**Travel soap case**

**Who and why**
- Travellers who carry a bar of soap in a wash bag. At home, wet bars turn soft in closed boxes. On the road there is no dish to put them on.
- One small case should carry the bar on the way and be its dish on arrival.

**What it must hold**
- One round bar, 46 mm across, 23 mm thick, 32 g when new. It must not knock about in the bag.

**Goals and targets**
- Shut, with everything that sticks out: within 80 x 80 x 40 mm.
- Empty: no more than 30 g.
- The bar stays clear of 10 ml of drained water, and that water stays off the shelf. The shut case need not be watertight.
- Stands open on a shelf by itself, with or without the bar.
- Opens with one thumb, wet or dry, at under 20 N.
- Shut and soapy, it holds against a 10 N pull on the lid and a 10 cm drop.
- Held open in the hand, it survives a 15 N thumb push on the front of the lid.
- 1,000 openings.
- The owner can see from outside whether there is soap in it.
- Whatever clogs with soap comes out by hand for rinsing, and can be sold as a spare.

**Environment**
- Soap, standing water, rinsing at up to 60 °C. Nothing that rusts.

**Volume and cost**
- 200,000 a year.
- Factory cost aim: €0.40, complete.

**Maker**
- A plastics moulder that also cuts soft sheet.
- Its tools open along one straight line, with no sideways-moving cores.
- Packing is by hand: no gluing, no screws.

The designer's answer:

**A box that is also a dish**

The two uses pull apart. In the bag the bar wants to be gripped and enclosed. On the shelf it wants air underneath, a place for its water and room for fingers. I start with what the bar lies on.

Moulded ribs on the floor would cost nothing, but a hard rib cannot take up the bar's thickness, so the bar would rattle when the case is shut. Drain holes would put the water on the shelf. I choose a closed floor with an open-celled foam pad on it, and a second pad in the lid. The same pad drains, cushions and comes out for rinsing, and one spare fits both places.

The bar is 46 mm across. A 60 mm square pad in a pocket of nearly that size leaves about 6.7 mm on each side, and about 19 mm in the corners for a finger and thumb. At 5 mm thick, the space under the bar is about 59.3 x 59.3 x 5 = 17.6 ml, and the foam's strands fill only some 2 % of it. The brief asks for 10 ml.

The height follows. Two pads and a new bar make 33 mm. A 2 mm floor, a 1.4 mm lid top and 35 mm overall, without the lid's foot, leave 31.6 mm inside, so the foam is squeezed by about 1.4 mm in all and holds the bar lightly.

I could put nearly all that height in the base and close it with a flat lid, but then the bar would sit at the bottom of a well. With an 18 mm base and a 17 mm lid, the top of a new bar is at 2 + 5 + 23 = 30 mm, over 10 mm above the highest edge of the base.

**Keeping the lid on**

A pinned hinge needs a pin that doesn't rust, bores that are awkward to form without side cores, and someone to fit it. At €0.40 I would rather mould base and lid as one piece, joined by a thin web that folds. That settles the material: unfilled polypropylene. A 0.3 mm web bent round a half circle over a 1.5 mm land has a mean radius of 1.5/π = 0.48 mm, so its skin strains by 0.15/0.48 = 31 %. Polystyrene would snap. Polypropylene draws, and its chains line up across the fold. In its natural state it is also translucent, so the soap shows.

The folded web keeps 0.65 mm between its inner faces. If it lay level with the rims, it would hold them that far apart. I therefore sink the land 0.3 mm below each rim, and the rims come to within 0.06 mm. On the outside, the groove has a 1 mm flat between 0.75 mm radii, so the web is never thicker than 0.35 mm over its land.

The 15 N thumb asks for a long web. Bent back in the hand, the lid stops when the rear walls touch, about 16.5 mm below the web, while the thumb pushes 68 mm out. The web then pulls 15 x 68/16.5 = 62 N. Over 40 x 0.3 mm that is about 5 MPa; two 5 mm straps would see 21 MPa, with yield at about 30. The ends of the web are hollowed to a 1.4 mm radius, so that a tear has no sharp corner to start from.

**A snap without a spring**

The latch is a rib inside a tab on the lid, which passes a bead on the base. Both are 1.05 mm high across a 1.2 mm gap, so they overlap by 0.9 mm. My first thought is a tongue that bends. At 16 mm wide and 1.4 mm thick, it would have to be about 15 mm long to give 0.9 mm at 4 N, and would hang down nearly the whole base. I keep the tab short, 4 mm past the rim, and let the two front walls bow instead.

I estimate those walls at 4.2 N/mm together, so the crest needs 0.9 x 4.2 = 3.8 N sideways. With 45° lead-in faces and soapy friction of 0.25, shutting takes 3.8 x 1.25/0.75 = 6 N. The holding faces stand at 60° to the wall, which raises the pull that opens a soapy lid to about 13 N.

A lip on the base's rim, 0.8 mm wide and 1.4 mm high, enters a rebate in the lid with 0.3 mm of play at the front and sides. It centres the lid and turns splashes back. With as much play at the rear, the lid could slide forward until only 0.6 mm of latch was engaged. The rear wall therefore has 0.1 mm, which keeps 0.8 mm engaged; the hinge is right beside it, so uneven shrinkage hardly touches this gap.

**One shot, lying open**

The case is injection moulded flat, with both trays facing up. At an estimated 20 s a cycle, 200,000 cases take about 1,100 press hours, so one cavity is enough. The trays lie 2.5 mm apart at the rims, which leaves room for the steel that forms the groove.

With no side cores, the underside of the tab's rib needs another way in. The tab stands on two 1.5 mm legs with a 13 mm window between them, and a blade of the mould reaches the 10 mm rib through it.

The melt enters under the base and fills the lid through the web, which freezes early. The lid is therefore thinner: 1.8 mm walls and a 1.4 mm top, against 2 mm in the base. The gate sits in a dimple 0.6 mm deep so that its pip clears the table, and the floor is domed above it to keep its thickness.

Draft does a second job: it grips the pads. The base tapers at 1.5° and its pocket is 59.2 mm wide at the floor. The lid's thinner walls open it up, so it tapers at 2° to come down to 59.3 mm. A 60 mm pad is 0.3 to 0.8 mm oversize everywhere, which should hold it without glue. A light frosting on the mould suits this small draft; a coarse one would drag.

The pads are reticulated polyether foam with about 10 pores an inch. Polyether stands up to water better than polyester foam, and this grade is rated to 70 °C. They are cut from 5 mm sheet, slit to 60 mm, by one steel rule. Plain squares lie edge to edge, so there is no scrap.

**Order of work**

Eject the case and fold the lid two or three times while the web is warm. This draws the web and leaves a set, which should hold the free lid about 22° up from flat. At that angle a foot on the lid's top, 40 mm long and 3.7 mm high, comes within 0.2 mm of the shelf. Let it cool and check the rims and web. Press one pad into the base and one into the lid, snap the case shut and bag it.

**Check against the brief**

- Size: met. 64 mm wide, 68.5 mm deep over tab and hinge, 38.8 mm high over the lid's foot, within 80 x 80 x 40 mm.
- Mass: met. 28.4 cm³ x 0.905 + 2 x 0.45 g = 26.6 g, under the 30 g allowed.
- Bar held: to be tested in a shaken bag. The pads squeeze a new bar only lightly, and a worn bar is no longer gripped, so for that one the target is missed. A question for the buyer: how thin a bar must still be held? Thicker pads would follow it further, but they push the lid against its latch.
- Bar clear of 10 ml: met on a level shelf, with 17 ml of room.
- Water off the shelf: met; the floor has no holes.
- Stands open: met with a new bar. Even with the bar pushed 7 mm back, the balance point is (26.6 x 30 + 32 x 7)/58.6 = 17 mm back, well inside the base. Empty: to be tested, as the set of the web is an estimate. The lid and its pad, 11.7 g at about 69 mm, put the balance point 30 mm back, and the base's flat underside ends at 31 mm. On that alone, about 0.7 g of water in the lid's pad would rock the case back if the base is dry. The lid's foot meets the shelf 44 mm back, so it takes about 26.6 x 14/25 = 15 g. If the web sets 5° higher, a wet lid leans the case back by about 5° before the foot lands; if it sets 5° lower, the foot lifts the base's rear edge by less than 1 mm. Should the first shots stand too high, the mould can be cut deeper for a longer foot, with 1.2 mm of height to spare.
- Thumb under 20 N: to be tested. I estimate 9 N soapy and 14 N dry, straight up; that is less than a plain pull needs, because a thumb under the tab pushes outside the rib and also prises it outward. On a very grippy surface the thumb must also push outward.
- 10 N pull, soapy: to be tested, with a new bar inside and the lid forward. The working above gives about 13 N with the lid centred, before the pads' push on the lid is taken off; that push has to be worked out from the foam's stiffness. Forward by the 0.1 mm of play at the rear wall, that falls to 13 x 0.8/0.9 = 11.6 N; a play of 0.3 mm there would leave only about 9 N. More overlap is no way out: with the lid back by 0.3 mm, the dry thumb already needs about 14 x 1.2/0.9 = 19 N.
- 10 cm drop, soapy: to be tested. It is the reason for the deep overlap.
- 15 N on the open lid: to be tested. The web is lightly loaded, but the lid's rear wall is only 1.1 mm thick beside the rebate, and it bows.
- 1,000 openings: to be tested.
- Soap visible: to be judged on first shots.
- Soap, 60 °C and no rust: met; polypropylene resists soap and serves to about 100 °C, the foam's limit is 70 °C and there is no metal.
- Pads out by hand, sold as spares: met; only a pinch of 0.3 to 0.8 mm holds them, and both are the same square.
- No glue or screws, no side cores: met.
- €0.40: not costed. The single moulding, the plain tool and the scrap-free pads serve it, but material, press time, pads and packing have to be added up before release.

One weakness stays open. Because the walls are the spring, a hard press on the base's front wall, by my estimate about 18 N, also frees the latch. A full wash bag could do that. The buyer must say how hard a packed bag presses; the base's front wall must then be stiffened to suit, and the latch's overlap reworked to keep the thumb under 20 N.

The model below doesn't grip a worn bar. The buyer's answer on that holds up its release, since it may change the load on the latch.

design.py (build123d, millimetres) builds the pieces and their assembly, and ends with product, the parts list, where each made piece names the folder of its shop programs. Its other words: bodies: what moves as one, the first standing still; joins: how the copies of a body hold; lifted: off the floor for this move; order: each copy with the way it comes from, and how far; show: about six seconds of the product at work; prop: only held or worked on; limbs: a latch, tab or flap that bends as part of its piece; yearly: how many are made in a year; spec: the ratings, loads, sizes and flows of such a product.

FILE: design.py
"""Travel soap case: one polypropylene moulding with a living hinge and a snap tab, and two foam pads."""

from math import cos, pi, radians, sin, tan

from build123d import *


# Trays. The lid fills through the hinge, so it is thinner than the base; the heavier base keeps the empty case upright.
size = 64  # square, at the rim
base_h = 18
lid_h = 17
corner_r = 3
wall = 2
floor = 2
taper = 1.5
lid_wall = 1.8
lid_top = 1.4
lid_taper = 2  # so that the thinner walls still pinch the pad
edge_r = 0.5

# The gate lies in a dimple under the base, so that its pip clears the table
gate_y = -6  # past the middle, so that the melt reaches the whole web at once
dimple_d = 6
dimple_h = 0.6

# The lip on the base's rim enters the rebate in the lid's rim
lip_w = 0.8
lip_h = 1.4
lip_r = 0.3
lip_play = 0.3  # takes up 0.45 % of uneven shrinkage between lid and base
lip_rear_play = 0.1  # keeps the lid from sliding forward, off its latch
lip_root_r = 0.15

# Living hinge
hinge_len = 40
hinge_offset = 1.25  # from each rear wall to the fold
lid_lift = 22  # the lid is moulded flat, and stays this far up once the web has been flexed
lid_back = 12  # past flat, where the two rear walls meet
web = 0.3
land = 1.5
recess = 0.3  # of the land under the rims, so that the shut shoulders stay apart
groove_flat = 1  # keeps the web within 0.05 of its thickness over the whole land
groove_r = 0.75
groove_flare = 20
hinge_end_r = 1.4  # hollow ends, against tearing

# Foot on the lid's top, near its rear edge: it keeps the empty case from rocking back when the lid is wet
foot_len = 40
foot_t = 1.4  # its sink mark hides under the pad
foot_in = 2  # from the lid's rear rim

# Snap latch: a rib on the tab hooks 0.9 under a bead on the base, and the trays' walls bow to let it pass.
tab_w = 16
tab_t = 1.4
tab_h = 4  # past the lid's rim
tab_corner_r = 1
tab_edge_r = 0.4
tab_blend_r = 0.5
tab_root = 4  # down the lid's wall
tab_gap = 1.2  # between tab and wall
catch_len = 10
catch_h = 1.05
catch_crest = 0.2
catch_sink = 0.1  # into its drafted wall
lead_angle = 45  # from the wall
hold_angle = 60  # from the wall
bead_drop = 1.3  # from the rim to the crest
window_w = 13  # lets the mould's steel reach the underside of the rib

# Pads, to the size of the spare pad; each is 0.3 to 0.8 larger than its pocket, and stays in by that
pad_size = 60
pad_t = 5

# Soap: the shut case grips it lightly between the pads
soap_d = 46
soap_h = 23
soap_dish = 0.6
seam_w = 0.6
seam_proud = 0.2
soap_at = (-2.5, -1)

half = size / 2
fold_y = half + hinge_offset
bite = lip_w / 2  # how far the hinge, the tab and the foot reach into a wall
foot_h = (base_h + (hinge_offset + foot_in) * sin(radians(lid_lift))) / cos(radians(lid_lift)) - lid_h  # to the shelf, less 0.2 for its round edge
fold_rise = land / pi - web / 2 - recess  # the land curls to a half circle about a line just over the rims
fold = Pos(0, fold_y, base_h + fold_rise)
overlap = 2 * catch_h - tab_gap
rib_z = 2 * fold_rise + bead_drop + catch_crest + overlap / tan(radians(hold_angle))  # shut, the holding faces touch


def lid_place(lift):
    """The middle of the lid's rim."""
    return fold * Rot(lift, 0, 0) * Pos(0, fold_y, -fold_rise)


def drafted(sketch, height, angle=taper):
    """A sketch on z = 0, extruded up or down, that narrows as it goes."""
    with BuildPart() as part:
        extrude(sketch, height, dir=(0, 0, 1))
        draft(part.faces().filter_by(Plane.XY, reverse=True), Plane.XY, angle if height > 0 else -angle)
    return part.part


def outline(inset):
    """The rim's outline, moved inward."""
    with BuildSketch() as sketch:
        RectangleRounded(size - 2 * inset, size - 2 * inset, corner_r - inset)
    return sketch.sketch


def tray(height, side_t, floor_t, angle):
    """An open tray with its rim at z = 0."""
    with BuildPart() as part:
        add(drafted(outline(0), -height, angle))
        fillet(part.edges().group_by(Axis.Z)[0], edge_r)
        add(drafted(outline(side_t), floor_t - height, angle), mode=Mode.SUBTRACT)
        fillet(part.faces().filter_by(Plane.XY).sort_by(Axis.Z)[1].edges(), edge_r)
    return part.part


def dome():
    """A shallow cap of a sphere on z = 0."""
    with BuildPart() as part:
        with BuildSketch(Plane.XZ):
            with BuildLine():
                Polyline((0, dimple_h), (0, 0), (dimple_d / 2, 0))
                TangentArc((0, dimple_h), (dimple_d / 2, 0), tangent=(1, 0))
            make_face()
        revolve(axis=Axis.Z)
    return part.part


def catch():
    """A barb with rounded ends on the wall y = 0, facing -y: lead-in above, holding face below."""
    reach = catch_h + catch_sink
    top = catch_crest / 2 + reach / tan(radians(lead_angle))
    bottom = -catch_crest / 2 - reach / tan(radians(hold_angle))
    end = catch_len / 2 - reach
    with BuildPart() as part:
        with BuildSketch(Plane.YZ.offset(end)):
            Polygon((catch_sink, top), (-catch_h, catch_crest / 2), (-catch_h, -catch_crest / 2), (catch_sink, bottom), align=None)
        section = part.pending_faces[0]
        extrude(section, -end)
        revolve(section, Axis((end, catch_sink, 0), (0, 0, 1)), 90)
        mirror(about=Plane.YZ)
    return part.part


def hinge_leaf():
    """One shoulder and half of the web, with the fold along x."""
    flare = radians(groove_flare)
    crown = (groove_flat / 2, -recess - web)
    flank = (crown[0] + groove_r * cos(flare), crown[1] - groove_r * (1 - sin(flare)))
    root = hinge_offset + bite
    foot = (root, flank[1] - (root - flank[0]) / tan(flare))
    with BuildPart() as part:
        with BuildSketch(Plane.YZ):
            with BuildLine():
                Polyline(crown, (0, crown[1]), (0, -recess), (land / 2, -recess))
                TangentArc((land / 2, -recess), (hinge_offset, 0), tangent=(1, 0))
                Polyline((hinge_offset, 0), (root, 0), foot, flank)
                RadiusArc(crown, flank, groove_r)
            make_face()
        extrude(amount=hinge_len / 2 + hinge_end_r, both=True)
        with GridLocations(hinge_len + 2 * hinge_end_r, 0, 2, 1):
            Hole(hinge_end_r)
    return part.part


def base_half():
    """The base, with the middle of its rim at the origin."""
    with BuildPart() as part:
        add(tray(base_h, wall, floor, taper))
        # Lip
        with BuildSketch(mode=Mode.PRIVATE) as ring:
            add(outline(wall - lip_w))
            add(outline(wall), mode=Mode.SUBTRACT)
        add(drafted(ring.sketch, lip_h))
        fillet(part.edges().group_by(Axis.Z)[-1], lip_r)
        rim = part.faces().filter_by(Plane.XY).sort_by(Axis.Z)[-2]
        fillet(rim.inner_wires()[0].edges(), lip_root_r)
        # Catch bead
        with Locations((0, -half, -bead_drop)):
            add(catch())
        # Gate dimple, with the floor domed over it
        with Locations((0, gate_y, floor - base_h)):
            add(dome())
        with Locations((0, gate_y, -base_h)):
            add(dome(), mode=Mode.SUBTRACT)
    return part.part


def tab():
    """The snap tab, with the edge of the lid's rim along x."""
    with BuildSketch() as root:
        with Locations((0, tab_gap + tab_t)):
            Rectangle(tab_w, tab_gap + tab_t + bite, align=(Align.CENTER, Align.MAX))
        RectangleRounded(window_w, 2 * tab_gap, tab_blend_r, mode=Mode.SUBTRACT)
    with BuildSketch() as tongue:
        with Locations((0, tab_gap)):
            Rectangle(tab_w, tab_t, align=(Align.CENTER, Align.MIN))
    with BuildPart() as part:
        add(drafted(tongue.sketch, tab_h))
        fillet(part.edges().filter_by(Axis.Y).group_by(Axis.Z)[-1], tab_corner_r)
        fillet(part.edges().filter_by(Axis.X).group_by(Axis.Z)[-1], tab_edge_r)
        add(drafted(root.sketch, -tab_root))
        # Rib
        with Locations((0, tab_gap, rib_z)):
            add(catch())
    return part.part


def lid_foot():
    """The lid's foot, pointing down from z = 0, with its rear face along x."""
    with BuildSketch() as sole:
        Rectangle(foot_len, foot_t, align=(Align.CENTER, Align.MIN))
    with BuildPart() as part:
        add(drafted(sole.sketch, -foot_h - bite))
        fillet(part.edges().filter_by(Axis.Y).group_by(Axis.Z)[0], tab_corner_r)
        fillet(part.edges().filter_by(Axis.X).group_by(Axis.Z)[0], tab_edge_r)
    return part.part


def lid_half():
    """The lid lying open, with the middle of its rim at the origin."""
    with BuildPart() as part:
        add(tray(lid_h, lid_wall, lid_top, lid_taper))
        # Rebate, with less play at the rear
        inset, closer = wall - lip_w - lip_play, lip_play - lip_rear_play
        with BuildSketch(mode=Mode.PRIVATE) as rebate:
            with Locations((0, closer / 2)):
                RectangleRounded(size - 2 * inset, size - 2 * inset - closer, corner_r - inset)
        add(drafted(rebate.sketch, -lip_h - lip_play), mode=Mode.SUBTRACT)
        ledge = part.faces().filter_by(Plane.XY).sort_by(Axis.Z)[-2]
        fillet(ledge.outer_wire().edges(), lip_r)
        # Latch
        with Locations((0, half)):
            add(tab())
        leg_corners = part.edges().filter_by_position(Axis.Y, half - bite, half).filter_by(Axis.Z, tolerance=2 * lid_taper)
        fillet(leg_corners.filter_by_position(Axis.X, -tab_w, tab_w), tab_blend_r)
        # Foot
        with Locations((0, foot_in - half, bite - lid_h)):
            add(lid_foot())
    return part.part


def make_case(lift=lid_lift, lid_scale=1):
    """Base, hinge and lid in one; at lift 0 it lies flat, as it leaves the mould. The lid is scaled from its rear rim."""
    lid = scale(lid_half(), lid_scale, about=(0, -half, 0))
    with BuildPart() as part:
        with Locations((0, 0, base_h)):
            add(base_half())
        with Locations(lid_place(lift)):
            add(lid)
        # Hinge
        with Locations(Location((0, fold_y, base_h), (0, 0, 180)), lid_place(lift) * Pos(0, -fold_y)):
            add(hinge_leaf())
        # The web's bend, drawn as one short arc about the fold
        if lift:
            with BuildSketch(Plane.XZ.offset(-fold_y)):
                with Locations((0, base_h - recess - web / 2)):
                    Rectangle(hinge_len, web)
            revolve(axis=Axis(fold.position, (1, 0, 0)), revolution_arc=lift)
    return part.part


def make_pad():
    # Reticulated polyether foam of 10 pores an inch, drawn without its cells
    with BuildPart() as part:
        with BuildSketch():
            Rectangle(pad_size, pad_size)
        extrude(amount=pad_t)
    return part.part


def make_soap():
    """A round cushion with a dished top, and the press's seam round its waist."""
    radius, round_r = soap_d / 2, (soap_h - seam_w) / 2
    flat_r = radius - round_r
    with BuildPart() as part:
        with BuildSketch(Plane.XZ):
            with BuildLine():
                Polyline((0, soap_h - soap_dish), (0, 0), (flat_r, 0))
                RadiusArc((flat_r, 0), (radius, round_r), -round_r)
                Line((radius, round_r), (radius, soap_h - round_r))
                RadiusArc((radius, soap_h - round_r), (flat_r, soap_h), -round_r)
                Spline((flat_r, soap_h), (0, soap_h - soap_dish), tangents=[(-1, 0), (-1, 0)])
            make_face()
        revolve(axis=Axis.Z)
        with Locations((0, 0, soap_h / 2)):
            Cylinder(radius + seam_proud, seam_w)
    return part.part


if __name__ == "__main__":
    case, pad, soap = make_case(), make_pad(), make_soap()
    assembly = Compound(children=[
        Location((0, 0, 0)) * case,  # Case-1
        Location((0, 0, floor)) * pad,  # Pad-1
        lid_place(lid_lift) * Location((0, 0, lid_top - lid_h)) * pad,  # Pad-2
        Location((*soap_at, floor + pad_t)) * soap,  # Soap-1
    ])

shut = 180 - lid_lift  # latched; the rims stop it just beyond
product = {
    "name": "Travel soap case",
    "yearly": 200000,
    "pieces": {
        "Case": {"folder": "case", "material": "PP", "finish": "frosted clear plastic"},
        "Pad": {"folder": "pad", "material": "foam", "finish": "#efecdc foam"},
        "Soap": {"bought": f"round toilet soap {soap_d} x {soap_h}", "material": "soap", "finish": "#e2dbcd plastic", "grams": 32, "prop": True},
    },
    "bodies": {"case": ["Case-1", "Pad-1", "Pad-2", "Soap-1"]},
    "joins": [["Pad-1", "Case-1", "press"], ["Pad-2", "Case-1", "press"], ["Soap-1", "Pad-1", "rests"]],
    # Only the web bends, and the lid turns as a rigid flap: the bowing of the walls at the snap is left out
    # On a table the lid stands on its foot, so the rest of its way back needs the case in the hand
    "limbs": [{"name": "lid", "of": "Case-1", "box": [[-size, fold_y, -1], [size, 2 * size, size]],
               "at": list(fold.position), "axis": [1, 0, 0], "range": [-lid_lift - lid_back, shut], "lifted": True, "with": ["Pad-2"]}],
    "order": [
        {"put": ["Case-1"]},
        {"put": ["Pad-1"], "from": [0, 0, 1], "travel": 25},
        {"put": ["Pad-2"], "from": [0, -sin(radians(lid_lift)), cos(radians(lid_lift))], "travel": 25},
        {"put": ["Soap-1"], "from": [0, 0, 1], "travel": 25},
    ],
    "show": [
        {"move": {"lid": shut}, "seconds": 2},
        {"move": {"lid": shut}, "seconds": 1},
        {"move": {"lid": 0}, "seconds": 2},
    ],
    "spec": {"size": [size, None, None], "loads": [{"joint": "lid", "newtons": 15}]},  # a thumb on the lid
}
